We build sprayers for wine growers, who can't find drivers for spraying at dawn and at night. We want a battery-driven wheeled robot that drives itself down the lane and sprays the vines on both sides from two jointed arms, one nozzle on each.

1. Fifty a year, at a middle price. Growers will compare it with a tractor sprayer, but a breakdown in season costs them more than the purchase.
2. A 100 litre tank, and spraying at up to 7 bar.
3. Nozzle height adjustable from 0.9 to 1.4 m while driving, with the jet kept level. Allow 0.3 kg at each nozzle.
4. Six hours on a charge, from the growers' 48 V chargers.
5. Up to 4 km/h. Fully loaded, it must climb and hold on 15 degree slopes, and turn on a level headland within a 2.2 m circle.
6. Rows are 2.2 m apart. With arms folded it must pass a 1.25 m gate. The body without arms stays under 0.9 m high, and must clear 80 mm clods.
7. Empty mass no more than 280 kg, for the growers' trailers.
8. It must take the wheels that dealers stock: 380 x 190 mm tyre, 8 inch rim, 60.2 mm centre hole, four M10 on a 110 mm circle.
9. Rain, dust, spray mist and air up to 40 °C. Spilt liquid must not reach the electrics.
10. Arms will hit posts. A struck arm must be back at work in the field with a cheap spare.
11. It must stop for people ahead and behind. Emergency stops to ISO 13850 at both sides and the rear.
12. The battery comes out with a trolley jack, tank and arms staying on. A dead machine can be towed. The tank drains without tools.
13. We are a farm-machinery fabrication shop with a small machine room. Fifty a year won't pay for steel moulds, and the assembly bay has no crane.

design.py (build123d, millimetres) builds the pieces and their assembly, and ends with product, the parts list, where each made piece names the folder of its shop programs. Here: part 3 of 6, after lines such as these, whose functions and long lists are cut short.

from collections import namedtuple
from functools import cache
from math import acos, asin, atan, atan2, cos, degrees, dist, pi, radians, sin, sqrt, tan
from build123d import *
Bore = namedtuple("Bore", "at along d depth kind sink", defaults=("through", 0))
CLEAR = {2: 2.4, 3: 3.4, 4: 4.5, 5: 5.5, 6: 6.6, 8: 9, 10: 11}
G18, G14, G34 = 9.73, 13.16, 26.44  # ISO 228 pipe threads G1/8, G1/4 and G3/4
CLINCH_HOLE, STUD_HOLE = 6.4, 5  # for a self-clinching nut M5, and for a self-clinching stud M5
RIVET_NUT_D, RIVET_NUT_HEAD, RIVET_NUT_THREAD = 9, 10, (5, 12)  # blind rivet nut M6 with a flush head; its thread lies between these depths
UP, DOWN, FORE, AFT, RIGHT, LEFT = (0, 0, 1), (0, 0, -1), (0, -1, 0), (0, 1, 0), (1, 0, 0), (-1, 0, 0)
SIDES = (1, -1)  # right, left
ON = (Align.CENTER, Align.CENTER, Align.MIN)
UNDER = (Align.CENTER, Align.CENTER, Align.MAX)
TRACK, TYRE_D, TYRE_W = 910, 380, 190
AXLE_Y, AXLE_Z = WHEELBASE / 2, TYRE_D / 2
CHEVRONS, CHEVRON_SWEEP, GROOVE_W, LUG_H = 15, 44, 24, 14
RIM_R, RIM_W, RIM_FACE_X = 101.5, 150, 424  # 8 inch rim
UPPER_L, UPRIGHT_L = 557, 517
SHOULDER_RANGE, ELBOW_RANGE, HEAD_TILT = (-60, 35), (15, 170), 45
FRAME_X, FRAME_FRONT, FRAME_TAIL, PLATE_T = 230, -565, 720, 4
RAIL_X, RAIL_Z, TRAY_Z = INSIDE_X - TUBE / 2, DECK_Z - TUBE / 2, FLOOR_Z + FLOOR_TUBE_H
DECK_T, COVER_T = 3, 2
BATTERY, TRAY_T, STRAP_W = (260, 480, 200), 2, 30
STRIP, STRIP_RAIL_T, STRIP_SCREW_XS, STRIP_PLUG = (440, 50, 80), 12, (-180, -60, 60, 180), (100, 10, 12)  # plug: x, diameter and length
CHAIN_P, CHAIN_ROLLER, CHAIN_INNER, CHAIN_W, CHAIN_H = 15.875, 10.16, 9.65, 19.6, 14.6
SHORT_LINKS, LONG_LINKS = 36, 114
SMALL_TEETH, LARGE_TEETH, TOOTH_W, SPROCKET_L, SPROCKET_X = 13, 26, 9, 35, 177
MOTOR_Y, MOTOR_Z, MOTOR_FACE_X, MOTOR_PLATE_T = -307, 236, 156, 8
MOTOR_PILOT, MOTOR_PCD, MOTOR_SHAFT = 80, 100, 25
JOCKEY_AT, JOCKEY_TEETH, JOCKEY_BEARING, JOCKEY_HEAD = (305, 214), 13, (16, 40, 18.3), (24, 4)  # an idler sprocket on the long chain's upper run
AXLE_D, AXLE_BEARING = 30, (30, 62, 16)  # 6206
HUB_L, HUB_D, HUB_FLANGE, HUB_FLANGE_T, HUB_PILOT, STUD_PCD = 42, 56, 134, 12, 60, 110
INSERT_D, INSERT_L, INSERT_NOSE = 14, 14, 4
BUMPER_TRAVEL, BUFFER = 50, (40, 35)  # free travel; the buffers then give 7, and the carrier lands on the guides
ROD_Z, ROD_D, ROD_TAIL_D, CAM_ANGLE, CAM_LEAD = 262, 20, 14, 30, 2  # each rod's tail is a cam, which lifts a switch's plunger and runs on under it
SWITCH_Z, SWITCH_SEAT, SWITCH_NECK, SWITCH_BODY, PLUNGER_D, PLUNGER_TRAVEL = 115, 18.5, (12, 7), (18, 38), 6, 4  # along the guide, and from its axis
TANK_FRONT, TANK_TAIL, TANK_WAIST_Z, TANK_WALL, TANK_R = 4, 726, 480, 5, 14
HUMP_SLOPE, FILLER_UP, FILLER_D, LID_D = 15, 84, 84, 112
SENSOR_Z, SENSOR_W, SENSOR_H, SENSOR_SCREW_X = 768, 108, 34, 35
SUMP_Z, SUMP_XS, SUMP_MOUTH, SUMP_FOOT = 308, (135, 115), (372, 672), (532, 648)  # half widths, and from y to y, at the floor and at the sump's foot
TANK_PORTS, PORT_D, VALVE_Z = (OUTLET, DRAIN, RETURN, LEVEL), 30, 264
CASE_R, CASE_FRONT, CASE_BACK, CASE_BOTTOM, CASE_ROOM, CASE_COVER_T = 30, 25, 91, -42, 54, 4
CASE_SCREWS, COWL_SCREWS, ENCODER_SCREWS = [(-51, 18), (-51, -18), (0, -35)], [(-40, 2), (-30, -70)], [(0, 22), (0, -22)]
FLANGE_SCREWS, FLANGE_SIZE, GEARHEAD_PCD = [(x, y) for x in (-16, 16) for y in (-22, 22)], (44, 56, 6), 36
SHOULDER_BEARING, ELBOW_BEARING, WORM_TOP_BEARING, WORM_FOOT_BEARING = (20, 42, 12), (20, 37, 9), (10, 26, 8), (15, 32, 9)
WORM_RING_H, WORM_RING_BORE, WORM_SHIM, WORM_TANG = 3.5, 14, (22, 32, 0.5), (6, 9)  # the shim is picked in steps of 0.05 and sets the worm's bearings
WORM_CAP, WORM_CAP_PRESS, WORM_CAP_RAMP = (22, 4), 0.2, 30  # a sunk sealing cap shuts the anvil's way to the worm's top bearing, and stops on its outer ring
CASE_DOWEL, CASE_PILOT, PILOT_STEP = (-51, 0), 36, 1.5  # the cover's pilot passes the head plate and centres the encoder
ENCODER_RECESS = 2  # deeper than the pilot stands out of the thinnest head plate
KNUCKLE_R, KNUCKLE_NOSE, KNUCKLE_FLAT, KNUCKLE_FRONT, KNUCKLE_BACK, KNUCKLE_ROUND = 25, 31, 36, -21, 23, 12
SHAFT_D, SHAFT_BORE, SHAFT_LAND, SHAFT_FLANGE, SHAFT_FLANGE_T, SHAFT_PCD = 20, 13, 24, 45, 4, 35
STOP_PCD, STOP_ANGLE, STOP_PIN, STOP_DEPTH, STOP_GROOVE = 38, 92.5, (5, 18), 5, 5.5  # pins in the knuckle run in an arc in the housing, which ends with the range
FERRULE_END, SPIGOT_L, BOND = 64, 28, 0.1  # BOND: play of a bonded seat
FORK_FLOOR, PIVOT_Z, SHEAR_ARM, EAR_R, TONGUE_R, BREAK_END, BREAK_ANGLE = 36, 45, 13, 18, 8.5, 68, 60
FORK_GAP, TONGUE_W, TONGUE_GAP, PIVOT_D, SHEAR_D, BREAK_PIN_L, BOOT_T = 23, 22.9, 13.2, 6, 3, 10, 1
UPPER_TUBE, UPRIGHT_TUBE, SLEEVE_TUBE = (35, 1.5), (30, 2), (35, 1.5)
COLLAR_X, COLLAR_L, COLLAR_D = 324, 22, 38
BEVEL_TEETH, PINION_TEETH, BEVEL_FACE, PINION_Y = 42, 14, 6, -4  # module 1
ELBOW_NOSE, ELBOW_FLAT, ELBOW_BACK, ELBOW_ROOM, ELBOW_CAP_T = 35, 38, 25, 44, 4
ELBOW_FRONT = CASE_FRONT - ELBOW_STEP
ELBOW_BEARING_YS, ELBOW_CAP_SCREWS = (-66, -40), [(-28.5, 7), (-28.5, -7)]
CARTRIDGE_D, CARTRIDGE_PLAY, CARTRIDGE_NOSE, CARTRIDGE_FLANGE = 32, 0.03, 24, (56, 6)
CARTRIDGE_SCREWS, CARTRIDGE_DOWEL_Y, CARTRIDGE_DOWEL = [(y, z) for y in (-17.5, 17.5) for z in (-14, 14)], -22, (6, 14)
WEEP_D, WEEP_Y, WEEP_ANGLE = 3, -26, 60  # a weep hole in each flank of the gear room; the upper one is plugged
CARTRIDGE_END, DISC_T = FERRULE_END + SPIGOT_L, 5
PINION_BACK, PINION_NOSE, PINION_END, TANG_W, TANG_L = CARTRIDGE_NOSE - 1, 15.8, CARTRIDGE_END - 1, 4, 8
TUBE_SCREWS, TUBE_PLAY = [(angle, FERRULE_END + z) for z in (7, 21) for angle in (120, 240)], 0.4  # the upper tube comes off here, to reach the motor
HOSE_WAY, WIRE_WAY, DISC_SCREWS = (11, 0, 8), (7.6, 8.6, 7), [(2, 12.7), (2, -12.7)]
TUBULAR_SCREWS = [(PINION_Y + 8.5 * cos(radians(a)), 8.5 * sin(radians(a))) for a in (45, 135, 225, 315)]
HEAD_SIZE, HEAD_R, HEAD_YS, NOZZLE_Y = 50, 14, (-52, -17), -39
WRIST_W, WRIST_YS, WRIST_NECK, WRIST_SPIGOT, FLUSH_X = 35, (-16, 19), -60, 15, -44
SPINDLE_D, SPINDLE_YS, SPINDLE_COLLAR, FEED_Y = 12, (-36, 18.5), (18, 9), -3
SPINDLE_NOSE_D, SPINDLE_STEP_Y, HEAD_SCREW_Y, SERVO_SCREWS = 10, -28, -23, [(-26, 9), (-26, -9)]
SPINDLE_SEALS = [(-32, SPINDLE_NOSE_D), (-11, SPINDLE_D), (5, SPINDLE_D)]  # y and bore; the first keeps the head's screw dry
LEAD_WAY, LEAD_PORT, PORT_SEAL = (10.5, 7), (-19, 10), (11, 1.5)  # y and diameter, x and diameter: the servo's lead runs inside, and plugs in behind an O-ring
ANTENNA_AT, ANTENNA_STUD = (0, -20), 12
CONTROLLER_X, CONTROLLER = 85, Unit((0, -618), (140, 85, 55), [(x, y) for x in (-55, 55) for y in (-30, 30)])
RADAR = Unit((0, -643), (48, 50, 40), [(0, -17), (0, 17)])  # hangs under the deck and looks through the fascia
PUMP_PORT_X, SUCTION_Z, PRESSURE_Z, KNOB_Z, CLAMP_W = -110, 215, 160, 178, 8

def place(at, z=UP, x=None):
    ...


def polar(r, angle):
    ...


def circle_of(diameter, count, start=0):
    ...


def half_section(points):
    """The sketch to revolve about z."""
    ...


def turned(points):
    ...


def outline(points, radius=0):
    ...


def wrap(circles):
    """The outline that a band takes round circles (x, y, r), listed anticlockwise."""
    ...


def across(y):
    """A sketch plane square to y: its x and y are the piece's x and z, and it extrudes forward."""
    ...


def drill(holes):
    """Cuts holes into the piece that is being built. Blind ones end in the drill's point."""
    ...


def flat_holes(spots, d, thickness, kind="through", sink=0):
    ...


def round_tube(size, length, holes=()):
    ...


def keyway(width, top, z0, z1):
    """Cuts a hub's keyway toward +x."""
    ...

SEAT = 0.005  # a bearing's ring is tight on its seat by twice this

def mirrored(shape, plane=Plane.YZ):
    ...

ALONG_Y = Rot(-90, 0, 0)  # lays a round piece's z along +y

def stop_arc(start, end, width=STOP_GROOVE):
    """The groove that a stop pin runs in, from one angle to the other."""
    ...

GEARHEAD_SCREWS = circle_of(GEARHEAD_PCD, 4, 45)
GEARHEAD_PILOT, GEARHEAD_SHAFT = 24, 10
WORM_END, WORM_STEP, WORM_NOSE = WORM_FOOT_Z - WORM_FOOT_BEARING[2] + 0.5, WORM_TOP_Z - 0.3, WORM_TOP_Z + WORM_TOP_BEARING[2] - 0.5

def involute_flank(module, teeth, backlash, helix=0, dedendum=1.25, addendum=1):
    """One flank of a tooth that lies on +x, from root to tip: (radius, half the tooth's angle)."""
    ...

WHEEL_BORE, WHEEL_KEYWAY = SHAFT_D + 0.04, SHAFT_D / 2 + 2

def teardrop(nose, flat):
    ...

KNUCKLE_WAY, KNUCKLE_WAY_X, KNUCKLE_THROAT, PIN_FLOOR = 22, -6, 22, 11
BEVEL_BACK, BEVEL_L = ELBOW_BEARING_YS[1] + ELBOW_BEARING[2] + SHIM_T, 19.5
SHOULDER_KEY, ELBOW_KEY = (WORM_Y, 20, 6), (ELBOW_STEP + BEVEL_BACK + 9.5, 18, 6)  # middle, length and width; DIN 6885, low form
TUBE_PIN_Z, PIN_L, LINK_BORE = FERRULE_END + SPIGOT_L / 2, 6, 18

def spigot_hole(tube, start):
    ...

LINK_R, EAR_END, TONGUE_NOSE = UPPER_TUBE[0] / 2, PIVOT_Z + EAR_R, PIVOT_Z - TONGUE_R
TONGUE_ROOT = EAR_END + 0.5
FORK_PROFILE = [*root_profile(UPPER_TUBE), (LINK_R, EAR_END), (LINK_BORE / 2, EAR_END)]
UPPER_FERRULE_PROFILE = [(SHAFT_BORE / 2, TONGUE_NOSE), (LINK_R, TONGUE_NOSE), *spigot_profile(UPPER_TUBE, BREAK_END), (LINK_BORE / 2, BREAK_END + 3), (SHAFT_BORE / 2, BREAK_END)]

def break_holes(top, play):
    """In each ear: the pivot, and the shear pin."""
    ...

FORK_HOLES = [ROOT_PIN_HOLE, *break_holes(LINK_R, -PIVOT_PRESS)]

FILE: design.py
def make_break_back_fork():
    with BuildPart() as part:
        revolve(half_section(FORK_PROFILE), Axis.Z)
        with BuildSketch(Plane.XZ):
            with Locations((0, PIVOT_Z)):
                Circle(EAR_R)
            Rectangle(2 * EAR_R, 2 * PIVOT_Z + 2 * SHEAR_ARM - EAR_R)
        extrude(amount=EAR_R, both=True, mode=Mode.INTERSECT)
        with Locations((0, 0, FORK_FLOOR)):
            Box(2 * EAR_R, FORK_GAP, EAR_END - FORK_FLOOR, align=ON, mode=Mode.SUBTRACT)
        drill(FORK_HOLES)
    return part.part


def tongue_outline():
    """Its flanks lean so that it clears the fork's floor over the whole swing."""
    far = BREAK_END + SPIGOT_L
    half = (TONGUE_R + (far - PIVOT_Z) * cos(radians(BREAK_ANGLE))) / sin(radians(BREAK_ANGLE))
    return wrap([(0, PIVOT_Z, TONGUE_R), (half, far, 0), (-half, far, 0)])


UPPER_FERRULE_HOLES = [spigot_hole(UPPER_TUBE, BREAK_END), *break_holes(TONGUE_W / 2, 0.02)]


def make_upper_ferrule():
    """Its two ears lie in the fork, and hose and cable pass between them."""
    with BuildPart() as part:
        revolve(half_section(UPPER_FERRULE_PROFILE), Axis.Z)
        extrude(across(0) * tongue_outline(), amount=EAR_R, both=True, mode=Mode.INTERSECT)
        with Locations((0, 0, TONGUE_ROOT)):
            Box(2 * EAR_R, TONGUE_GAP, BREAK_END, align=UNDER, mode=Mode.SUBTRACT)
        with Locations(*((0, s * (TONGUE_W + EAR_R) / 2, TONGUE_ROOT) for s in SIDES)):
            Box(2 * EAR_R, EAR_R, BREAK_END, align=UNDER, mode=Mode.SUBTRACT)
        drill(UPPER_FERRULE_HOLES)
    return part.part


def radial(outside, angle, z, d, depth, kind="through"):
    return Bore((*polar(outside / 2, angle), z), (*polar(-1, angle), 0), d, depth, kind)


def tube_pin(tube, z):
    return radial(tube[0], 0, z, 4, tube[1] + 1, "reamed")


UPPER_TUBE_L, UPRIGHT_TUBE_L = UPPER_L - BREAK_END - FERRULE_END, COLLAR_X - FERRULE_END
SLEEVE_X = COLLAR_X + COLLAR_L
SLEEVE_L = UPRIGHT_L + WRIST_NECK - SLEEVE_X
UPPER_TUBE_HOLES = [tube_pin(UPPER_TUBE, SPIGOT_L / 2), *(radial(UPPER_TUBE[0], angle, UPPER_L - BREAK_END - z, 4.2, 2.5) for angle, z in TUBE_SCREWS)]
UPRIGHT_TUBE_HOLES = [tube_pin(UPRIGHT_TUBE, z) for z in (SPIGOT_L / 2, UPRIGHT_TUBE_L - SPIGOT_L / 2)]
SLEEVE_HOLES = [tube_pin(SLEEVE_TUBE, SPIGOT_L / 2), *(radial(SLEEVE_TUBE[0], 90 * s, SLEEVE_L - WRIST_SPIGOT / 2, 3.2, 2.5) for s in SIDES)]


def make_upper_tube():
    return round_tube(UPPER_TUBE, UPPER_TUBE_L, UPPER_TUBE_HOLES)


def make_upright_tube():
    return round_tube(UPRIGHT_TUBE, UPRIGHT_TUBE_L, UPRIGHT_TUBE_HOLES)


def make_sleeve():
    return round_tube(SLEEVE_TUBE, SLEEVE_L, SLEEVE_HOLES)


UPRIGHT_SEAT, SLEEVE_SEAT = (d - 2 * wall - BOND for d, wall in (UPRIGHT_TUBE, SLEEVE_TUBE))
COLLAR_PROFILE = [(LINK_BORE / 2, -SPIGOT_L, 1), (UPRIGHT_SEAT / 2, -SPIGOT_L, 0.8), (UPRIGHT_SEAT / 2, 0), (COLLAR_D / 2, 0, 2), (COLLAR_D / 2, COLLAR_L, 1.2), (SLEEVE_SEAT / 2, COLLAR_L),
                  (SLEEVE_SEAT / 2, COLLAR_L + SPIGOT_L, 0.8), (LINK_BORE / 2, COLLAR_L + SPIGOT_L, 1)]
COLLAR_HOLES = [spigot_hole(UPRIGHT_TUBE, -SPIGOT_L), spigot_hole(SLEEVE_TUBE, COLLAR_L)]


def make_collar():
    """Bonded in the upright tube and in the sleeve. Its two shoulders set the head's height, and its two pins the nozzle's direction."""
    with BuildPart() as part:
        revolve(half_section(COLLAR_PROFILE), Axis.Z)
        drill(COLLAR_HOLES)
    return part.part


# ======== Elbow drive

ELBOW_SEAT, ELBOW_FLOOR, ELBOW_RIB = ELBOW_BEARING[1] / 2 - SEAT, ELBOW_BEARING_YS[1] + ELBOW_BEARING[2], 33
ELBOW_BORE = [(0, ELBOW_FRONT), (ELBOW_SEAT + 0.5, ELBOW_FRONT), (ELBOW_SEAT, ELBOW_FRONT + 0.5), (ELBOW_SEAT, ELBOW_BEARING_YS[0] + ELBOW_BEARING[2]), (ELBOW_RIB / 2, ELBOW_BEARING_YS[0] + ELBOW_BEARING[2]),
              (ELBOW_RIB / 2, ELBOW_BEARING_YS[1]), (ELBOW_SEAT, ELBOW_BEARING_YS[1]), (ELBOW_SEAT, ELBOW_FLOOR, 0.5), (ELBOW_ROOM / 2, ELBOW_FLOOR), (ELBOW_ROOM / 2, ELBOW_BACK - 0.5),
              (ELBOW_ROOM / 2 + 0.5, ELBOW_BACK), (0, ELBOW_BACK)]
ELBOW_HOLES = [Bore((x, ELBOW_BACK, z), FORE, 3, 7, "tapped blind") for x, z in ELBOW_CAP_SCREWS]
ELBOW_NOSE_HOLES = [Bore((-ELBOW_NOSE, y, z), RIGHT, 5, 11.5, "tapped blind") for y, z in CARTRIDGE_SCREWS]
ELBOW_NOSE_HOLES += [Bore((-ELBOW_NOSE, CARTRIDGE_DOWEL_Y, 0), RIGHT, CARTRIDGE_DOWEL[0], CARTRIDGE_DOWEL[1] - CARTRIDGE_FLANGE[1], "reamed blind")]
WEEP_HOLES = [Bore((KNUCKLE_R * x, WEEP_Y, KNUCKLE_R * z), (-x, 0, -z), WEEP_D, 4) for x, z in (polar(1, way * WEEP_ANGLE) for way in SIDES)]
ELBOW_STOP = (STOP_ANGLE + 180 - ELBOW_RANGE[1], STOP_ANGLE + 180 - ELBOW_RANGE[0])  # alike about the nose, so that it serves both arms
ELBOW_SOCKET_L = 22


def make_elbow_housing():
    with BuildPart() as part:
        extrude(across(ELBOW_BACK) * teardrop(-ELBOW_NOSE, ELBOW_FLAT), amount=ELBOW_BACK - ELBOW_FRONT)
        add(ALONG_Y * turned(ELBOW_BORE), mode=Mode.SUBTRACT)
        drill([Bore((-ELBOW_NOSE, 0, 0), RIGHT, CARTRIDGE_D, ELBOW_SOCKET_L, sink=CARTRIDGE_D + 1), *ELBOW_HOLES, *ELBOW_NOSE_HOLES, *WEEP_HOLES])
        extrude(across(ELBOW_FRONT) * stop_arc(*ELBOW_STOP), amount=STOP_DEPTH, dir=AFT, mode=Mode.SUBTRACT)
    return part.part


CAP_R, CAP_GROOVE_R, CAP_SEAL_Y, CAP_SEAL = ELBOW_ROOM / 2 - 0.3, ELBOW_ROOM / 2 - 1.6, ELBOW_BACK - 2.5, (40, 2)  # the O-ring is squeezed by a fifth
CAP_SPIGOT = [(18, ELBOW_BACK - 5), (CAP_R, ELBOW_BACK - 5, 0.4), (CAP_R, CAP_SEAL_Y - 1.3), (CAP_GROOVE_R, CAP_SEAL_Y - 1.3), (CAP_GROOVE_R, CAP_SEAL_Y + 1.3), (CAP_R, CAP_SEAL_Y + 1.3),
              (CAP_R, ELBOW_BACK), (18, ELBOW_BACK)]


def make_elbow_cap():
    with BuildPart() as part:
        extrude(across(ELBOW_BACK + ELBOW_CAP_T) * teardrop(0.5 - ELBOW_NOSE, ELBOW_FLAT), amount=ELBOW_CAP_T)
        chamfer(part.edges().group_by(Axis.Y)[-1], 1.5)
        add(ALONG_Y * turned(CAP_SPIGOT))
        drill([Bore((x, ELBOW_BACK, z), AFT, 3.6, ELBOW_CAP_T) for x, z in ELBOW_CAP_SCREWS])
    return part.part


CARTRIDGE_R, TUBE_SEAT_D = (CARTRIDGE_D - CARTRIDGE_PLAY) / 2, UPPER_TUBE[0] - 2 * UPPER_TUBE[1] - TUBE_PLAY
BUSH, BUSH_PRESS = (10, 12, 10), 0.03  # bore, outside and length; its outside is r7
FLANGE_BACK = ELBOW_NOSE + CARTRIDGE_FLANGE[1]
CARTRIDGE_PROFILE = [(0, CARTRIDGE_NOSE), (CARTRIDGE_R, CARTRIDGE_NOSE, 0.5), (CARTRIDGE_R, ELBOW_NOSE), (CARTRIDGE_FLANGE[0] / 2, ELBOW_NOSE, 0.5), (CARTRIDGE_FLANGE[0] / 2, FLANGE_BACK, 0.5),
                     (UPPER_TUBE[0] / 2, FLANGE_BACK), (UPPER_TUBE[0] / 2, FERRULE_END), (TUBE_SEAT_D / 2, FERRULE_END), (TUBE_SEAT_D / 2, CARTRIDGE_END, 0.4), (0, CARTRIDGE_END)]
CARTRIDGE_L = CARTRIDGE_END - CARTRIDGE_NOSE
CARTRIDGE_HOLES = [Bore((PINION_Y, 0, CARTRIDGE_END), DOWN, BUSH[1], CARTRIDGE_L, "reamed")]
CARTRIDGE_HOLES += [Bore((x, y, CARTRIDGE_END), DOWN, d, CARTRIDGE_L) for x, y, d in (HOSE_WAY, WIRE_WAY)]
CARTRIDGE_HOLES += [Bore((x, y, CARTRIDGE_END), DOWN, 3, 8, "tapped blind") for x, y in DISC_SCREWS]
CARTRIDGE_HOLES += [radial(TUBE_SEAT_D, angle, z, 4, 5.2, "tapped blind") for angle, z in TUBE_SCREWS]
CARTRIDGE_HOLES += [Bore((x, y, ELBOW_NOSE), UP, CLEAR[5], CARTRIDGE_FLANGE[1]) for x, y in CARTRIDGE_SCREWS]
CARTRIDGE_HOLES += [Bore((CARTRIDGE_DOWEL_Y, 0, ELBOW_NOSE), UP, CARTRIDGE_DOWEL[0] + 0.02, CARTRIDGE_FLANGE[1], "reamed")]


def make_pinion_cartridge():
    """The upper link's ferrule at the elbow; its flange is as high as the housing's nose. The pinion's shank lies ahead of the centre, and hose and cable pass behind it."""
    with BuildPart() as part:
        revolve(half_section(CARTRIDGE_PROFILE), Axis.Z)
        Box(CARTRIDGE_FLANGE[0] + 1, ELBOW_FLAT, CARTRIDGE_END + 1, align=ON, mode=Mode.INTERSECT)
        drill(CARTRIDGE_HOLES)
    return part.part


DISC_D, TUBULAR_PILOT = TUBE_SEAT_D, 12
DISC_HOLES = flat_holes([(PINION_Y, 0)], TUBULAR_PILOT + 0.1, DISC_T) + flat_holes(DISC_SCREWS, 3.2, DISC_T) + flat_holes([WIRE_WAY[:2]], WIRE_WAY[2], DISC_T)
DISC_HOLES += flat_holes([HOSE_WAY[:2]], HOSE_WAY[2], DISC_T) + flat_holes(TUBULAR_SCREWS, 2.2, DISC_T)
DISC_RECESSES = [Bore((x, y, 0), UP, 4, 2.2) for x, y in TUBULAR_SCREWS]


def make_motor_disc():
    with BuildPart() as part:
        Cylinder(DISC_D / 2, DISC_T, align=ON)
        drill(DISC_HOLES + DISC_RECESSES)
    return part.part


# ======== Wrist. On the left arm, which is drawn, -z is inboard

WRIST_FOOT = WRIST_NECK - WRIST_SPIGOT
SPINDLE_BORE, COLLAR_ROOM = SPINDLE_D + 0.03, SPINDLE_COLLAR[0] + 2
WRIST_HOLES = [Bore((0, WRIST_YS[1], 0), FORE, SPINDLE_BORE, WRIST_YS[1] - WRIST_YS[0], "reamed")]
WRIST_HOLES += [Bore((x, WRIST_YS[1], z), FORE, CLEAR[3], WRIST_YS[1] - WRIST_YS[0]) for x, z in SERVO_SCREWS]
WRIST_RECESSES = [Bore((x, WRIST_YS[0], z), AFT, 6, 5) for x, z in SERVO_SCREWS]
WRIST_FEED = [Bore((WRIST_FOOT, FEED_Y, 0), RIGHT, 7, -WRIST_FOOT - 3), Bore((WRIST_FOOT, FEED_Y, 0), RIGHT, G18, 9, "tapped blind")]
LEAD_HOLE = Bore((WRIST_FOOT, LEAD_WAY[0], 0), RIGHT, LEAD_WAY[1], LEAD_PORT[0] - WRIST_FOOT, "blind")
LEAD_POCKETS = [Bore((LEAD_PORT[0], WRIST_YS[1], 0), FORE, d, depth) for d, depth in ((LEAD_PORT[1], 12.5), (PORT_SEAL[0] + 2 * PORT_SEAL[1], 0.8 * PORT_SEAL[1]))]
SLEEVE_SCREW_X = WRIST_NECK - WRIST_SPIGOT / 2
WRIST_PORTS = [Bore((FLUSH_X, FEED_Y, -WRIST_W / 2), UP, G14, 20, "tapped blind"), *(Bore((SLEEVE_SCREW_X, 0, s * SLEEVE_SEAT / 2), (0, 0, -s), 3, 7.2, "tapped blind") for s in SIDES)]
GALLERY_R, GALLERY_RAMP = 7.3, 14  # it feeds the spindle at every tilt; its two ramps ease the O-ring past the port, in and out
GALLERY_HALF = (GALLERY_R - SPINDLE_D / 2) / tan(radians(GALLERY_RAMP))
LEAD_IN_L = 2.2  # at the bore's mouth, for the O-rings
LEAD_IN_R = SPINDLE_BORE / 2 + LEAD_IN_L * tan(radians(GALLERY_RAMP))


def wrist_outline():
    return wrap([(0, 0, WRIST_W / 2), (WRIST_NECK, WRIST_W / 2, 0), (WRIST_NECK, -WRIST_W / 2, 0)])


@cache
def make_left_wrist():
    """The liquid rises through it, past the flushing plug, into a gallery round the spindle."""
    with BuildPart() as part:
        extrude(across(WRIST_YS[1]) * wrist_outline(), amount=WRIST_YS[1] - WRIST_YS[0])
        with Locations(place((WRIST_FOOT, 0, 0), RIGHT)):
            Cylinder(SLEEVE_SEAT / 2, WRIST_SPIGOT, align=ON)
        drill([Bore((0, WRIST_YS[1], 0), FORE, COLLAR_ROOM, WRIST_YS[1] - SPINDLE_COLLAR[1]), *WRIST_HOLES, *WRIST_RECESSES, *WRIST_FEED, *WRIST_PORTS, LEAD_HOLE, *LEAD_POCKETS])
        add(ALONG_Y * turned([(SPINDLE_D / 2, FEED_Y - GALLERY_HALF), (GALLERY_R, FEED_Y), (SPINDLE_D / 2, FEED_Y + GALLERY_HALF)]), mode=Mode.SUBTRACT)
        add(ALONG_Y * turned([(0, SPINDLE_COLLAR[1] - LEAD_IN_L), (SPINDLE_BORE / 2, SPINDLE_COLLAR[1] - LEAD_IN_L), (LEAD_IN_R, SPINDLE_COLLAR[1]), (0, SPINDLE_COLLAR[1])]), mode=Mode.SUBTRACT)
    return part.part


def make_right_wrist():
    return mirrored(make_left_wrist(), Plane.XY)


SPINDLE_PLAY, SEAL_CORD, SEAL_GROOVE = 0.015, 1.5, (1.2, 2)  # groove: depth and width; the O-ring is squeezed by a fifth
SPINDLE_R, SPINDLE_NOSE_R = SPINDLE_D / 2 - SPINDLE_PLAY, SPINDLE_NOSE_D / 2 - SPINDLE_PLAY


def seal_groove(y, bore):
    land, root, half = bore / 2 - SPINDLE_PLAY, bore / 2 - SEAL_GROOVE[0], SEAL_GROOVE[1] / 2
    return [(land, y - half), (root, y - half), (root, y + half), (land, y + half)]


SPINDLE_PROFILE = [(0, SPINDLE_YS[0]), (SPINDLE_NOSE_R, SPINDLE_YS[0], 0.6), *seal_groove(*SPINDLE_SEALS[0]), (SPINDLE_NOSE_R, SPINDLE_STEP_Y), (SPINDLE_R, SPINDLE_STEP_Y, 0.4),
                   *seal_groove(*SPINDLE_SEALS[1]), *seal_groove(*SPINDLE_SEALS[2]),
                   (SPINDLE_R, SPINDLE_COLLAR[1] + 0.1), (SPINDLE_COLLAR[0] / 2, SPINDLE_COLLAR[1] + 0.1, 0.3), (SPINDLE_COLLAR[0] / 2, SPINDLE_YS[1], 0.3), (0, SPINDLE_YS[1])]
SPINDLE_BORES = [Bore((0, 0, SPINDLE_YS[0]), UP, 4, FEED_Y + 2.5 - SPINDLE_YS[0], "blind"), Bore((0, 0, SPINDLE_YS[1]), DOWN, 6.02, 9, "reamed blind")]
SERVO_SET_Y, SPINDLE_FLAT = 14, (5.4, 6)  # flat: from the axis, and its length
SPINDLE_HOLES = [Bore((-SPINDLE_R, 0, FEED_Y), RIGHT, 4, 2 * SPINDLE_R), Bore((0, SPINDLE_COLLAR[0] / 2, SERVO_SET_Y), FORE, 3, 7, "tapped")]


def make_spindle():
    """Pivot and swivel of the head, along z as the wrist's y."""
    with BuildPart() as part:
        revolve(half_section(SPINDLE_PROFILE), Axis.Z)
        drill(SPINDLE_BORES + SPINDLE_HOLES)
        for side in SIDES:
            with Locations((0, side * (SPINDLE_FLAT[0] + 1), HEAD_SCREW_Y)):
                Box(SPINDLE_D, 2, SPINDLE_FLAT[1], mode=Mode.SUBTRACT)
    return part.part


HEAD_ROUND = 6
HEAD_HOLES = [Bore((0, HEAD_YS[1], 0), FORE, SPINDLE_NOSE_D, 25, "reamed blind"), Bore((0, HEAD_YS[1], 0), FORE, SPINDLE_D, HEAD_YS[1] - SPINDLE_STEP_Y + 0.3, "reamed blind", SPINDLE_D + 1.4)]
HEAD_PORTS = [Bore((0, NOZZLE_Y, HEAD_SIZE / 2), DOWN, 4, HEAD_SIZE / 2 - 3), Bore((0, NOZZLE_Y, HEAD_SIZE / 2), DOWN, G14, 11, "tapped blind"),
              Bore((0, HEAD_SCREW_Y, -HEAD_SIZE / 2), UP, 5, HEAD_SIZE / 2 - 4, "tapped")]


def make_nozzle_head():
    with BuildPart() as part:
        with BuildSketch(across(HEAD_YS[1])):
            RectangleRounded(HEAD_SIZE, HEAD_SIZE, HEAD_R)
        extrude(amount=HEAD_YS[1] - HEAD_YS[0])
        fillet(part.edges().group_by(Axis.Y)[0], HEAD_ROUND)
        drill(HEAD_HOLES + HEAD_PORTS)
    return part.part


# ======== Standard parts

def hex_socket(across_flats, top, depth):
    with BuildSketch(Plane.XY.offset(top)) as socket:
        RegularPolygon(across_flats / 2, 6, major_radius=False)
    extrude(socket.sketch, amount=-depth, mode=Mode.SUBTRACT)


def shank(d, length, top=0):
    return [(0, -length), (d / 2, -length, min(0.12 * d, 0.6)), (d / 2, top)]


@cache
def cap_screw(d, length):
    head, key = {2: (3.8, 1.5), 3: (5.5, 2.5), 4: (7, 3), 5: (8.5, 4), 6: (10, 5), 8: (13, 6), 10: (16, 8)}[d]
    with BuildPart() as part:
        revolve(half_section([*shank(d, length), (head / 2, 0), (head / 2, d, 0.08 * d), (0, d)]), Axis.Z)
        hex_socket(key, d, 0.55 * d)
    return part.part


@cache
def button_screw(d, length):
    head, key = {3: (5.7, 2), 4: (7.6, 2.5), 5: (9.5, 3), 6: (10.5, 4), 8: (14, 5), 10: (17.5, 6)}[d]
    with BuildPart() as part:
        revolve(half_section([*shank(d, length), (head / 2, 0), (head / 2, 0.08 * d), (0.44 * head, 0.24 * d), (0.62 * key, 0.55 * d), (0, 0.55 * d)]), Axis.Z)
        hex_socket(key, 0.55 * d, 0.35 * d)
    return part.part


@cache
def countersunk_screw(d, length):
    with BuildPart() as part:
        revolve(half_section([*shank(d, length, -0.62 * d), (1.12 * d, 0), (0, 0)]), Axis.Z)
        hex_socket(0.625 * d, 0, 0.44 * d)
    return part.part


@cache
def set_screw(d, length):
    with BuildPart() as part:
        revolve(half_section([*shank(d, length), (0, 0)]), Axis.Z)
        hex_socket(d / 2, 0, 0.4 * d)
    return part.part


@cache
def tapping_screw(d, length):
    return turned([(0, -length), (0.1 * d, -length), (d / 2, 0.8 * d - length), (d / 2, 0), (0.95 * d, 0), (0.95 * d, 0.8 * d, 0.33 * d), (0, 0.8 * d)])


def hexagon(across_flats, height, z=0):
    with BuildSketch(Plane.XY.offset(z)) as sketch:
        RegularPolygon(across_flats / 2, 6, major_radius=False)
    extrude(sketch.sketch, amount=height)


@cache
def hex_bolt(d, length):
    with BuildPart() as part:
        revolve(half_section([*shank(d, length), (0, 0)]), Axis.Z)
        hexagon(*{8: (13, 5.3), 10: (16, 6.4)}[d])
    return part.part


@cache
def nut(d, across_flats, height, collar=0):
    with BuildPart() as part:
        hexagon(across_flats, height)
        if collar:
            add(turned([(0, height), (0.47 * across_flats, height), (0.4 * across_flats, height + collar), (0, height + collar)]))
        Cylinder(d / 2, height + collar, align=ON, mode=Mode.SUBTRACT)
    return part.part


@cache
def bush(bore, outside, length):
    return turned([(bore / 2, 0), (outside / 2, 0), (outside / 2, length), (bore / 2, length)])


@cache
def dowel(d, length):
    return turned([(0, 0), (d / 2, 0, 0.1 * d), (d / 2, length, 0.1 * d), (0, length)])


@cache
def clinch_nut():
    return turned([(2.5, -0.9), (CLINCH_HOLE / 2, -0.9), (CLINCH_HOLE / 2, 0), (4.35, 0), (4.35, 2), (2.5, 2)])


@cache
def clinch_stud(length):
    """Its head lies flush in the sheet, at z = 0."""
    return turned([(0, 0), (STUD_HOLE / 2, 0), (STUD_HOLE / 2, length, 0.6), (0, length)])


@cache
def rivet_nut():
    """Flush with z = 0."""
    # The fold that it throws up behind the wall isn't drawn
    r, (start, end) = RIVET_NUT_D / 2 + 0.02, RIVET_NUT_THREAD
    return turned([(3.5, 0), (RIVET_NUT_HEAD / 2, 0), (r, r - RIVET_NUT_HEAD / 2), (r, -end, 0.6), (3, -end), (3, -start), (3.5, -start)])


@cache
def hose_clamp(barb_d):
    return bush(barb_d, barb_d + 4.4, CLAMP_W)


@cache
def bearing_ring(size, outer):
    bore, outside, width = size
    race = bore + 0.32 * (outside - bore)
    return turned([(race / 2 + 0.3, 0), (outside / 2, 0, 0.3), (outside / 2, width, 0.3), (race / 2 + 0.3, width)]) if outer else bush(bore, race, width)


@cache
def lip_seal(shaft, outside, width):
    lip = shaft / 2 - 0.2
    return turned([(outside / 2, 0, 0.4), (outside / 2, width), (shaft / 2 + 0.6, width), (lip, width - 1), (lip, width - 1.6), (shaft / 2 + 1.4, width - 1.8), (outside / 2 - 1.4, width - 1.8), (outside / 2 - 1.4, 0)])


@cache
def o_ring(bore, cord):
    with BuildPart() as part:
        Torus((bore + cord) / 2, cord / 2)
    return part.part


@cache
def circlip():
    with BuildPart() as part:
        add(bush(19, 24, 1.2))
        Box(SHAFT_D, 3, 4, align=(Align.MAX, Align.CENTER, Align.CENTER), mode=Mode.SUBTRACT)
    return part.part


@cache
def parallel_key(width, height, length):
    """Lies along z, and stands on x = 0."""
    with BuildPart() as part:
        with BuildSketch(Plane.YZ):
            SlotOverall(length - 0.2, width - 0.02, rotation=90)
        extrude(amount=height)
    return part.part


# ======== Bought units

def barb(at, way, d, length):
    with Locations(place(at, way)):
        Cylinder(d / 2, length, align=ON)


def shifted(at, x=0, y=0, z=0):
    return at[0] + x, at[1] + y, at[2] + z


def make_tyre():
    """Pneumatic, with chevron lugs that meet the ground point first."""
    top, half, bead = TYRE_D / 2, TYRE_W / 2, RIM_W / 2

    def casing(crown, width, seat):
        with BuildSketch(Plane.XZ) as sketch:
            with BuildLine():
                ThreePointArc((crown - 9, 8 - width), (crown, 0), (crown - 9, width - 8))
                for s in SIDES:
                    ThreePointArc((crown - 9, s * (width - 8)), (crown - 32, s * width), (RIM_R + 16, s * seat))
                Polyline((RIM_R + 16, seat), (RIM_R, seat), (RIM_R, -seat), (RIM_R + 16, -seat))
            make_face()
        return sketch.sketch

    wing = half + 5
    sweep_back = CHEVRON_SWEEP * wing / half
    vee = outline([(GROOVE_W / 2, 0), (GROOVE_W / 2 - sweep_back - 3, wing), (-GROOVE_W / 2 - sweep_back + 3, wing), (-GROOVE_W / 2, 0), (-GROOVE_W / 2 - sweep_back + 3, -wing), (GROOVE_W / 2 - sweep_back - 3, -wing)])
    with BuildPart() as groove:
        extrude(Plane.YZ.offset(top - 42) * Pos(CHEVRON_SWEEP / 2) * vee, amount=50)
    with BuildPart() as part:
        revolve(casing(top, half, bead), Axis.Z)
        with PolarLocations(0, CHEVRONS, 21):
            add(groove.part, mode=Mode.SUBTRACT)
        revolve(casing(top - LUG_H, half - 4, bead - 0.5), Axis.Z)
        revolve(casing(top - LUG_H - 7, half - 11, bead - 10), Axis.Z, mode=Mode.SUBTRACT)
    return part.part


RIM_DISC_T = 4


def make_rim():
    half, disc, well = RIM_W / 2, RIM_FACE_X - TRACK / 2, RIM_R - 13
    outside = [(RIM_R + 13, -half - 3), (RIM_R + 13, -half), (RIM_R, -half), (RIM_R, -half + 22), (well, -half + 32), (well, half - 50), (RIM_R, half - 26), (RIM_R, half), (RIM_R + 13, half), (RIM_R + 13, half + 3)]
    inside = [(RIM_R - 3, half + 3, 3), (RIM_R - 3, half - 25), (well - 3, half - 49), (well - 3, disc + 14), (well - 13, disc + RIM_DISC_T), (HUB_PILOT / 2 + 0.1, disc + RIM_DISC_T), (HUB_PILOT / 2 + 0.1, disc),
              (well - 11, disc), (well - 3, disc + 8), (well - 3, -half + 31), (RIM_R - 3, -half + 21), (RIM_R - 3, -half - 3, 3)]
    with BuildPart() as part:
        revolve(half_section(outside + inside), Axis.Z)
        drill([Bore((x, y, disc), UP, 10.5, RIM_DISC_T) for x, y in circle_of(STUD_PCD, 4, 45)])
        with Locations(place((well - 1, 0, 14), (-1, 0, 0.7))):
            Cylinder(4, 30, align=ON)  # air valve
    return part.part


def pitch_radius(teeth):
    return CHAIN_P / 2 / sin(pi / teeth)


def sprocket_teeth(teeth):
    """A gap lies on +x."""
    r, step, seat = pitch_radius(teeth), 360 / teeth, CHAIN_ROLLER / 2 + 0.15
    with BuildSketch() as plate:
        with BuildLine():
            for k in range(teeth):
                roller = [Vector(polar(r, k * step)) + Vector(polar(seat, k * step + a)) for a in (235, 180, 125)]
                tips = [polar(r + 4, (k + share) * step) for share in (-0.44, 0.44, 0.56)]
                Line(tips[0], roller[0])
                ThreePointArc(*roller)
                Polyline(roller[2], *tips[1:])
        make_face()
    return plate.sketch


def sprocket(teeth, rows, hub, bore):
    with BuildPart() as part:
        Cylinder(hub / 2, SPROCKET_L, align=ON)
        for z in rows:
            extrude(Pos(0, 0, z) * sprocket_teeth(teeth), amount=TOOTH_W)
        Cylinder(bore / 2 + 0.02, SPROCKET_L, align=ON, mode=Mode.SUBTRACT)
        keyway(8, bore / 2 + 3.3, 0, SPROCKET_L)
    return part.part


def make_axle_sprocket():
    return sprocket(LARGE_TEETH, [0], 56, AXLE_D)


def make_motor_sprocket():
    return sprocket(SMALL_TEETH, [0, SPROCKET_L - TOOTH_W], 48, MOTOR_SHAFT)


JOCKEY_RACE = 24


def make_jockey_sprocket():
    """With its bearing's outer ring."""
    with BuildPart() as part:
        extrude(sprocket_teeth(JOCKEY_TEETH), amount=TOOTH_W / 2, both=True)
        Cylinder(JOCKEY_BEARING[1] / 2, 12)
        Cylinder(JOCKEY_RACE / 2 + 0.1, 12, mode=Mode.SUBTRACT)
    return part.part


Sprocket = namedtuple("Sprocket", "at teeth way")  # way: 1 inside the chain's loop, -1 outside


def chain_pins(axle_y):
    """The pins (y, z) of a chain from the motor to an axle, and for each of its sprockets the angle at which a pin sits on it."""
    wheels = [Sprocket(Vector(MOTOR_Y, MOTOR_Z), SMALL_TEETH, 1), Sprocket(Vector(axle_y, AXLE_Z), LARGE_TEETH, 1)] + [Sprocket(Vector(JOCKEY_AT), JOCKEY_TEETH, -1)] * (axle_y > 0)
    radius = lambda wheel: wheel.way * pitch_radius(wheel.teeth)
    touch = lambda wheel, angle: wheel.at + Vector(polar(radius(wheel), angle))
    pairs = list(zip(wheels, wheels[1:] + wheels[:1]))
    normals = [degrees(atan2(b.at.Y - a.at.Y, b.at.X - a.at.X) - acos((radius(a) - radius(b)) / (b.at - a.at).length)) for a, b in pairs]
    wraps = [(normals[k] - normals[k - 1]) * wheel.way % 360 / 360 * wheel.teeth for k, wheel in enumerate(wheels)]  # in links
    runs = [(touch(a, normal), touch(b, normal)) for (a, b), normal in zip(pairs, normals)]
    free = sum((end - start).length for start, end in runs)
    slack = ((LONG_LINKS if axle_y > 0 else SHORT_LINKS) - sum(wraps)) * CHAIN_P - free  # it hangs in the lower run
    s, pins, phases = -normals[-1] % (360 / SMALL_TEETH) / 360 * SMALL_TEETH, [], []
    for k, (wheel, (start, end)) in enumerate(zip(wheels, runs)):
        length, spare = (end - start).length, slack * (end.X > start.X)
        step, straight, sag = wheel.way * 360 / wheel.teeth, (length + spare) / CHAIN_P, sqrt(3 * length * spare / 8)
        phases.append(normals[k - 1] + s * step + 90 - 90 * wheel.way)
        while s < wraps[k] + straight:
            share = (s - wraps[k]) / straight
            pins.append(touch(wheel, normals[k - 1] + s * step) if share < 0 else start + (end - start) * share - Vector(0, 4 * sag * share * (1 - share)))
            s += 1
        s -= wraps[k] + straight
    return pins, phases


def chain(axle_y):
    pins = chain_pins(axle_y)[0]
    pairs = list(zip(pins, pins[1:] + pins[:1]))
    normals = [Vector((b - a).Y, -(b - a).X).normalized() for a, b in pairs]
    edges = []
    for way in SIDES:
        waists = [(a + b) / 2 + n * (way * 0.37 * CHAIN_H) for (a, b), n in zip(pairs, normals)]
        edges.append(Wire([Edge.make_three_point_arc(waists[k - 1], pin + (normals[k - 1] + normals[k]).normalized() * (way * CHAIN_H / 2), waists[k]) for k, pin in enumerate(pins)]))
    plates = Face(edges[0], [edges[1]])
    with BuildPart() as part:
        with Locations(*pins):
            Cylinder(CHAIN_ROLLER / 2, CHAIN_INNER)
        for way in SIDES:
            extrude(Pos(0, 0, way * CHAIN_INNER / 2) * plates, amount=(CHAIN_W - CHAIN_INNER) / 2 - 1, dir=(0, 0, way))
    return part.part


MOTOR_PLUGS, MOTOR_PLUG_Y, MOTOR_PLUG_TAIL = [(2, 26), (30, 16)], 70, -215  # power and encoder, in angled sockets on top: x and diameter
BRAKE_LEVER = (0, -66, -305)
GEARBOX_SCREWS = circle_of(MOTOR_PCD, 4, 45)


def make_drive_motor():
    """Gearbox, motor, brake and encoder, from the flange at z = 0 toward -z."""
    with BuildPart() as part:
        revolve(half_section([(18, 5), (MOTOR_PILOT / 2, 5, 0.5), (MOTOR_PILOT / 2, 0), (57.5, 0, 1), (57.5, -120), (50, -120), (50, -320, 5), (0, -320), (0, -20), (18, -20)]), Axis.Z)
        with BuildSketch(Plane.XY.offset(-120)):
            RectangleRounded(110, 110, 14)
        extrude(amount=-142)
        for x, d in MOTOR_PLUGS:
            barb((x, MOTOR_PLUG_Y, MOTOR_PLUG_TAIL), UP, d, 88)
            barb((x, MOTOR_PLUG_Y, MOTOR_PLUG_TAIL + 75), FORE, d - 4, 16)
        with Locations(shifted(BRAKE_LEVER, y=6)):
            Box(12, 28, 8)
        drill([Bore((x, y, 0), DOWN, 10, 16) for x, y in GEARBOX_SCREWS])
    return part.part


MOTOR_SHAFT_END = SPROCKET_X + SPROCKET_L - 1 - MOTOR_FACE_X


def make_drive_shaft():
    shoulder = SPROCKET_X - MOTOR_FACE_X
    with BuildPart() as part:
        revolve(half_section([(0, -19.9), (17.9, -19.9), (17.9, shoulder), (MOTOR_SHAFT / 2, shoulder), (MOTOR_SHAFT / 2, MOTOR_SHAFT_END, 0.8), (0, MOTOR_SHAFT_END)]), Axis.Z)
        add(Pos(MOTOR_SHAFT / 2 - 4, 0, shoulder + 17) * parallel_key(8, 7, 28))
        drill([Bore((0, 0, MOTOR_SHAFT_END), DOWN, 10, 20)])
    return part.part


def gearmotor(d, length, pilot, shaft, screws, thread):
    """From its flange at z = 0 toward -z; grooves part gearhead, motor and driver."""
    r = d / 2
    waists = [point for z in (-0.42 * length, -0.84 * length) for point in ((r, z + 1), (r - 0.6, z + 1), (r - 0.6, z), (r, z))]
    with BuildPart() as part:
        revolve(half_section([(shaft / 2 + 0.05, 2), (pilot / 2, 2), (pilot / 2, 0), (r, 0), *waists, (r, -length, 1), (0, -length), (0, -8), (shaft / 2 + 0.05, -8)]), Axis.Z)
        drill([Bore((x, y, 0), DOWN, thread, 2.5 * thread) for x, y in screws])
    return part.part


SHOULDER_MOTOR_L, TUBULAR_L = 144, 150
TUBULAR_FACE = [(x - PINION_Y, -y) for x, y in TUBULAR_SCREWS]
PLUG_D, PLUG_L, SHOULDER_PLUG_TAIL = 15, 46, (-35, 0, -SHOULDER_MOTOR_L - 12)  # M12, IEC 61076-2-101
TUBULAR_PLUGS = [(2, 5.5, 10, 35), (-7.5, 0, 6.5, 28)]  # M8 in and M5 out: x, y, diameter and length


def make_shoulder_motor():
    """With its angled plug."""
    with BuildPart() as part:
        add(gearmotor(42, SHOULDER_MOTOR_L, GEARHEAD_PILOT, GEARHEAD_SHAFT, GEARHEAD_SCREWS, 4))
        barb((0, 0, -SHOULDER_MOTOR_L), DOWN, 12, 12)
        barb(SHOULDER_PLUG_TAIL, RIGHT, PLUG_D, 43)
    return part.part


def make_elbow_motor():
    """With its two plugs."""
    with BuildPart() as part:
        add(gearmotor(22, TUBULAR_L, TUBULAR_PILOT, 6, TUBULAR_FACE, 2))
        for x, y, d, length in TUBULAR_PLUGS:
            barb((x, y, 2 - TUBULAR_L), DOWN, d, length + 2)
    return part.part

def make_shoulder_motor_shaft():
    foot, r = WORM_END - CASE_BOTTOM + FLANGE_SIZE[2] - 0.5, GEARHEAD_SHAFT / 2
    with BuildPart() as part:
        revolve(half_section([(0, -7.9), (r, -7.9), (r, foot + WORM_TANG[1], 0.5), (0, foot + WORM_TANG[1])]), Axis.Z)
        with Locations(*((s * (WORM_TANG[0] / 2 + 1.97), 0, foot) for s in SIDES)):
            Box(4, GEARHEAD_SHAFT, WORM_TANG[1], align=ON, mode=Mode.SUBTRACT)
    return part.part


def make_elbow_motor_shaft():
    with BuildPart() as part:
        revolve(half_section([(0, -7.9), (3, -7.9), (3, DISC_T + TANG_L), (0, DISC_T + TANG_L)]), Axis.Z)
        with Locations(*((s * (TANG_W / 2 + 1), 0, DISC_T) for s in SIDES)):
            Box(2, 8, TANG_L, align=ON, mode=Mode.SUBTRACT)
    return part.part


def bevel_gear(teeth, mate, hub):
    """Straight teeth of module 1 about the cone's apex; hub is the profile from the back of the teeth round to their small end."""
    cone = atan(teeth / mate)
    pitch, out = Vector(teeth / 2, 0, mate / 2), Vector(cos(cone), 0, -sin(cone))
    small, spur = 1 - BEVEL_FACE / pitch.length, teeth / cos(cone)
    flank_points = [polar(r, half) for r, half in involute_flank(1, spur, 0.14, dedendum=1.5)]
    section = [pitch + out * (x - spur / 2) + Vector(0, way * y) for way, points in ((-1, flank_points), (1, flank_points[::-1])) for x, y in points]
    tooth = Solid.make_loft([Wire.make_polygon([p * share for p in section]) for share in (0.997, small + 0.003)], ruled=True)
    root, heel = pitch - out * 1.25, pitch - out * 2
    with BuildPart() as part:
        revolve(half_section([(heel.X * small, heel.Z * small), (root.X * small, root.Z * small), (root.X, root.Z), (heel.X, heel.Z), *hub]), Axis.Z)
        with PolarLocations(0, teeth):
            add(tooth)
    return part.part


def make_bevel_wheel():
    back = PINION_Y - BEVEL_BACK
    with BuildPart() as part:
        add(bevel_gear(BEVEL_TEETH, PINION_TEETH, [(19, 10.5), (14, 11), (14, back), (WHEEL_BORE / 2, back), (WHEEL_BORE / 2, back - BEVEL_L), (13.5, back - BEVEL_L)]))
        keyway(ELBOW_KEY[2], WHEEL_KEYWAY, 0, back)
    return part.part


def make_bevel_pinion():
    """Its teeth are cut on its shank, and the gearhead's tang enters the slot in the other end."""
    r = BUSH[0] / 2 - 0.02
    with BuildPart() as part:
        add(bevel_gear(PINION_TEETH, BEVEL_TEETH, [(5.8, 22), (5.8, PINION_BACK), (r, PINION_BACK), (r, PINION_END, 0.5), (0, PINION_END), (0, PINION_NOSE)]))
        with Locations((0, 0, PINION_END)):
            Box(TANG_W + 0.1, BUSH[1], TANG_L, align=UNDER, mode=Mode.SUBTRACT)
    return part.part


def make_flanged_bush():
    return turned([(BUSH[0] / 2, -1), (7.5, -1), (7.5, 0), ((BUSH[1] + BUSH_PRESS) / 2, 0), ((BUSH[1] + BUSH_PRESS) / 2, BUSH[2] - 1), (BUSH[0] / 2, BUSH[2] - 1)])


def make_encoder():
    with BuildPart() as part:
        revolve(half_section([(14.2, ENCODER_RECESS), (CASE_PILOT / 2 + 0.025, ENCODER_RECESS), (CASE_PILOT / 2 + 0.025, 0), (26, 0), (26, 10, 0.8), (14.2, 10)]), Axis.Z)
        drill(flat_holes(ENCODER_SCREWS, CLEAR[3], 10))
    return part.part


SERVO_FOOT, SERVO_DEPTH = -35, 34


def make_servo():
    with BuildPart() as part:
        with BuildSketch(across(WRIST_YS[1] + SERVO_DEPTH)), Locations((SERVO_FOOT + 23.5, 0)):
            RectangleRounded(47, 28.5, 4)
        extrude(amount=SERVO_DEPTH)
        chamfer(part.edges().group_by(Axis.Y)[-1], 2)
        barb((LEAD_PORT[0], WRIST_YS[1], 0), FORE, LEAD_WAY[1], 11.5)  # angled plug M5
        drill([Bore((0, WRIST_YS[1], 0), AFT, 6.1, 8), *(Bore((x, WRIST_YS[1], z), AFT, 3, 7) for x, z in SERVO_SCREWS)])
    return part.part


def make_servo_shaft():
    with BuildPart() as part:
        revolve(half_section([(0, 10.5), (3, 10.5, 0.3), (3, WRIST_YS[1] + 7.9), (0, WRIST_YS[1] + 7.9)]), Axis.Z)
        with Locations((0, 3.5, 10.5)):
            Box(8, 2, 7, align=ON, mode=Mode.SUBTRACT)
    return part.part


def make_nozzle():
    return turned([(2.5, -9), (G14 / 2, -9, 0.8), (G14 / 2, 0), (9, 0), (9, 6, 1), (5, 6), (4, 9), (1.2, 9), (0.6, 8), (0.6, 6), (2.5, 4)])


def make_flushing_plug():
    return turned([(0, -13), (G14 / 2, -13, 0.8), (G14 / 2, 0), (16, 0, 2), (16, 9), (13, 13), (8, 15), (0, 15)])


def make_push_fitting():
    return turned([(2, -7), (G18 / 2, -7, 0.6), (G18 / 2, 0), (6.5, 0), (6.5, 12), (4.5, 12), (4.5, 14), (6, 14), (6, 16), (HOSE_D / 2, 16), (HOSE_D / 2, 4), (2, 4)])


HOSE_D, SWIVEL_D, SWIVEL_YS, SWIVEL_PORT, KNUCKLE_PLUG_L = 6, 10.5, (-19, 6), 9.5, 9


def make_hose_swivel():
    """On the joint's axis, so that the hose in the shaft is never twisted."""
    # The collet that turns in it isn't drawn
    with BuildPart() as part:
        barb((0, SWIVEL_YS[0], 0), AFT, SWIVEL_D, SWIVEL_YS[1] - SWIVEL_YS[0])
        barb((0, 0, 0), RIGHT, SWIVEL_D - 1, SWIVEL_PORT)
        drill([Bore((0, SWIVEL_YS[1], 0), FORE, HOSE_D, SWIVEL_YS[1] + 4), Bore((SWIVEL_PORT, 0, 0), LEFT, HOSE_D - 0.2, SWIVEL_PORT)])
    return part.part


def make_knuckle_plug():
    """Holds the swivel, and pulls out with it."""
    r, seat, floor = KNUCKLE_THROAT / 2 + 0.15, SWIVEL_D / 2 - 0.15, SWIVEL_YS[0] - KNUCKLE_FRONT
    return turned([(0, -1.5), (r + 1.3, -1.5, 1), (r + 1.3, 0), (r, 0), (r, KNUCKLE_PLUG_L, 0.8), (seat, KNUCKLE_PLUG_L), (seat, floor), (0, floor)])


def make_weep_plug():
    return turned([(0, -3), (WEEP_D / 2 + 0.1, -3, 0.3), (WEEP_D / 2 + 0.1, 0), (2.5, 0), (2.5, 0.8, 0.4), (0, 0.8)])


def make_worm_cap():
    """Its hollow side faces the bearing, and clears the inner ring."""
    # The steel cup and its rubber skin, which takes the squeeze, are drawn as one
    r, height, wall = (WORM_CAP[0] + WORM_CAP_PRESS) / 2, WORM_CAP[1], 1.5
    return turned([(r - wall, 0), (r, 0, 0.4), (r, height), (0, height), (0, height - wall), (r - wall, height - wall)])


def make_insert():
    return turned([(4, 0), (INSERT_D / 2 + 0.02, 0), (INSERT_D / 2 + 0.02, INSERT_L, 0.7 * INSERT_NOSE), (0, INSERT_L), (0, INSERT_L - 1), (4, INSERT_L - 1)])


def make_buffer():
    d, height = BUFFER
    return turned([(4, 0), (d / 2, 0), (d / 2, height, 3), (0, height), (0, 10), (4, 10)])


PLUNGER_TIP, PLUNGER_FOOT = SWITCH_SEAT - ROD_TAIL_D / 2, -6


def make_bumper_switch():
    """Its shoulder seats at z = 0, and its plunger points to +z."""
    (neck, neck_l), (body, body_l), r, well = SWITCH_NECK, SWITCH_BODY, PLUNGER_D / 2 + 0.05, PLUNGER_FOOT - PLUNGER_TRAVEL
    return turned([(0, -body_l), (body / 2, -body_l, 1), (body / 2, 0), (neck / 2, 0), (neck / 2, neck_l, 0.6), (r, neck_l), (r, well), (0, well)])


def make_switch_plunger():
    with BuildPart() as part:
        barb((0, 0, PLUNGER_FOOT), UP, PLUNGER_D, PLUNGER_TIP - PLUNGER_FOOT - PLUNGER_D / 2)
        with Locations((0, 0, PLUNGER_TIP - PLUNGER_D / 2)):
            Sphere(PLUNGER_D / 2)
    return part.part


def make_strip_rail():
    """The safety strip's back, with its plug."""
    with BuildPart() as part:
        Box(*STRIP[:2], STRIP_RAIL_T, align=ON)
        barb((STRIP_PLUG[0], 0, 0), DOWN, *STRIP_PLUG[1:])
        drill([Bore((x, 0, 0), UP, 5, 10) for x in STRIP_SCREW_XS])
    return part.part


def make_safety_strip():
    with BuildPart() as part:
        with Locations((0, 0, STRIP_RAIL_T)):
            Box(*STRIP[:2], STRIP[2] - STRIP_RAIL_T, align=ON)
        fillet(part.edges().group_by(Axis.Z)[-1], 20)
    return part.part


BOSS_L = 20


def make_tank_boss():
    return turned([(G34 / 2, -BOSS_L), (19, -BOSS_L), (19, -3), (25, -3), (25, 0), (PORT_D / 2 - 0.05, 0), (PORT_D / 2 - 0.05, TANK_WALL), (10, TANK_WALL), (10, -4), (G34 / 2, -4)])


def pipe_nipple(bore):
    """A male G3/4 end above z = 0."""
    return [(G34 / 2, 0), (G34 / 2, 14, 1), (bore / 2, 14)]


PORT_Z, ELBOW_BARB = SUMP_Z - BOSS_L, 40
VALVE_Y, VALVE_L, VALVE_THREAD, VALVE_BARB = 755, 24, 17, 72
VALVE_SEAT = FRAME_TAIL + COVER_T - VALVE_Y


def make_outlet_elbow():
    axis = VALVE_Z - PORT_Z
    with BuildPart() as part:
        revolve(half_section([(0, axis - 13), (14, axis - 13, 3), (14, -8), (17, -8), (17, 0), *pipe_nipple(16), (8, axis - 8), (0, axis - 8)]), Axis.Z)
        barb((0, 9, axis), AFT, 19, ELBOW_BARB - 9)
        drill([Bore((0, ELBOW_BARB, axis), FORE, 13, ELBOW_BARB)])
    return part.part


def angle_valve(outlet):
    """Its inlet goes through the tail panel, its outlet points down, and its lever lies on top."""
    with BuildPart() as part:
        revolve(half_section([(0, -VALVE_L - 14), (outlet / 2, -VALVE_L - 14, 1), (outlet / 2, -VALVE_L), (20, -VALVE_L, 3), (20, 21, 3), (6, 21), (6, 28), (0, 28)]), Axis.Z)
        for d, length in ((34, -VALVE_SEAT), (G34, VALVE_THREAD - VALVE_SEAT), (19, VALVE_BARB)):
            barb((0, 0, 0), FORE, d, length)
        with Locations((0, 20, 28)):
            Box(14, 58, 6, align=ON)
        drill([Bore((0, -VALVE_BARB, 0), AFT, 13, VALVE_BARB), Bore((0, 0, -VALVE_L - 14), UP, 16, VALVE_L + 22)])
    return part.part


STRAINER_TOP, STRAINER_BARB = VALVE_Z - VALVE_L, 45


def make_strainer():
    outlet = SUCTION_Z - STRAINER_TOP
    with BuildPart() as part:
        revolve(half_section([(0, -95), (26, -95, 6), (26, -34), (29, -34), (29, -20), (20, -16), (20, 0), (G34 / 2, 0), (G34 / 2, -20), (22, -28), (22, -88), (0, -88)]), Axis.Z)
        barb((0, -STRAINER_BARB, outlet), AFT, 19, 22)
        drill([Bore((0, -STRAINER_BARB, outlet), AFT, 13, 30)])
    return part.part


def make_return_barb():
    return turned([(4, -28), (5, -28), (5, -8), (17, -8), (17, 0), *pipe_nipple(8)])


def make_level_sensor():
    return turned([(0, -40), (6, -40), (6, -30), (12, -30), (12, -8), (17, -8), (17, 0), *pipe_nipple(0)])


NECK_D, NECK_H, LID_TAB = 90, 11, 30


def make_filler_neck():
    """With its strainer basket."""
    return turned([(38, NECK_H), (NECK_D / 2, NECK_H, 1), (NECK_D / 2, 3), (52, 3), (52, 0), (FILLER_D / 2 - 0.2, 0), (FILLER_D / 2 - 0.2, -6), (33, -75), (12, -75), (12, -73), (31, -73), (38, -6)])


def make_filler_cap():
    """Its bridge is the grip, and stands behind the vent; the tab points ahead when it is shut."""
    with BuildPart() as part:
        revolve(half_section([(NECK_D / 2, 3.5), (LID_D / 2, 3.5), (LID_D / 2, NECK_H + 2, 4), (30, NECK_H + 5), (1.5, NECK_H + 5), (1.5, NECK_H), (NECK_D / 2, NECK_H)]), Axis.Z)
        with BuildSketch(across(26)), Locations((0, NECK_H + 3)):
            Ellipse(29, 26)
            Ellipse(22, 19, mode=Mode.SUBTRACT)
            Rectangle(70, 30, align=(Align.CENTER, Align.MAX), mode=Mode.SUBTRACT)
        extrude(amount=16)
        with BuildSketch(Plane.XY.offset(3.5)), Locations((0, -LID_D / 2 - 8)):
            RectangleRounded(LID_TAB, 12, 5, align=(Align.CENTER, Align.MIN))
        extrude(amount=NECK_H - 5)
    return part.part


def make_sensor_head():
    with BuildPart() as part:
        with BuildSketch():
            RectangleRounded(SENSOR_W, 84, 30)
        extrude(amount=SENSOR_H - 7)
        fillet(part.edges().group_by(Axis.Z)[-1], 4)
        add(turned([(0, 0), (30, 0), (30, SENSOR_H - 7), (22, SENSOR_H - 1), (0, SENSOR_H)]))  # antenna
        barb((0, 0, 0), DOWN, 14, 12)
        drill([Bore((x, -42, 13), AFT, d, 2, sink=d + 3) for x, d in ((-17, 10), (0, 4), (17, 10))])  # lenses
        drill([Bore((s * SENSOR_SCREW_X, 0, 0), UP, 5, 10) for s in SIDES])
    return part.part


BATTERY_POLES, POLE_THREAD, POLE_AXIS, POLE_TAIL = [(BATTERY[0] / 2, y, 38) for y in (-100, -60)], (24, 10), 17, 35  # plus and minus
POLE_DEPTH, BATTERY_GRIP = POLE_THREAD[1] + 3, (110, 40, 30)  # a plug seats on its collar, clear of the socket's floor


def make_battery():
    """Two sunk sockets lie low in its right side, and a grip in each end."""
    with BuildPart() as part:
        Box(*BATTERY, align=ON)
        fillet(part.edges(), 6)
        drill([Bore(pole, LEFT, POLE_THREAD[0], POLE_DEPTH) for pole in BATTERY_POLES])
        with Locations(*((0, s * BATTERY[1] / 2, BATTERY[2] - 45) for s in SIDES)):
            Box(*BATTERY_GRIP, mode=Mode.SUBTRACT)
    return part.part


def make_battery_plug():
    """Angled: its lead leaves toward +y."""
    with BuildPart() as part:
        revolve(half_section([*shank(*POLE_THREAD), (15, 0), (15, 7), (11, 7), (11, POLE_AXIS + 10, 2), (0, POLE_AXIS + 10)]), Axis.Z)
        barb((0, 0, POLE_AXIS), AFT, 16, POLE_TAIL)
    return part.part


def case(unit, studs=(), radius=4):
    """The case of a unit, with tapped feet; studs stand on its top."""
    with BuildPart() as part:
        with BuildSketch():
            RectangleRounded(*unit.size[:2], radius)
        extrude(amount=unit.size[2])
        chamfer(part.edges().group_by(Axis.Z)[-1], 2)
        for x, y in studs:
            barb((x, y, unit.size[2]), UP, 10, 16)
        drill([Bore((x, y, 0), UP, 5, 10) for x, y in unit.screws])
    return part.part


def finned(unit, count, studs=()):
    with BuildPart() as part:
        add(case(unit, studs))
        with Locations((0, -unit.size[1] / 4, unit.size[2])), GridLocations(unit.size[0] / (count + 1), 0, count, 1):
            Box(4, unit.size[1] / 2, 12, mode=Mode.SUBTRACT)
    return part.part


CONTROLLER_STUDS, CONTROLLER_PLUGS = [(50, 18), (-50, 6), (12, 33)], [(-14, 33), (-40, 33), (34, 33)]  # plus, minus and motor; encoder, CAN and safety
STUDS = {"Main fuse": [(0, 25), (0, -25), (0, 0)], "Contactor": [(0, 20), (0, -20), (0, 0)], "Minus bar": [(0, 36), (0, 12), (0, -12), (0, -36)]}


def make_controller():
    with BuildPart() as part:
        add(finned(CONTROLLER, 12, CONTROLLER_STUDS))
        for x, y in CONTROLLER_PLUGS:
            barb((x, y, CONTROLLER.size[2]), UP, PLUG_D, PLUG_L)
    return part.part


def make_radar():
    """With its plug, which stands up through the deck."""
    with BuildPart() as part:
        add(case(RADAR))
        barb((0, 0, 0), DOWN, PLUG_D, PLUG_L)
    return part.part


ANTENNA_L = 12


def make_antenna():
    return turned([(0, -ANTENNA_L), (ANTENNA_STUD / 2, -ANTENNA_L, 0.6), (ANTENNA_STUD / 2, 0), (25, 0), (25, 14), (18, 22), (0, 22)])


SHELF_TOP, PORT_L = TRAY_Z + DECK_T, 15
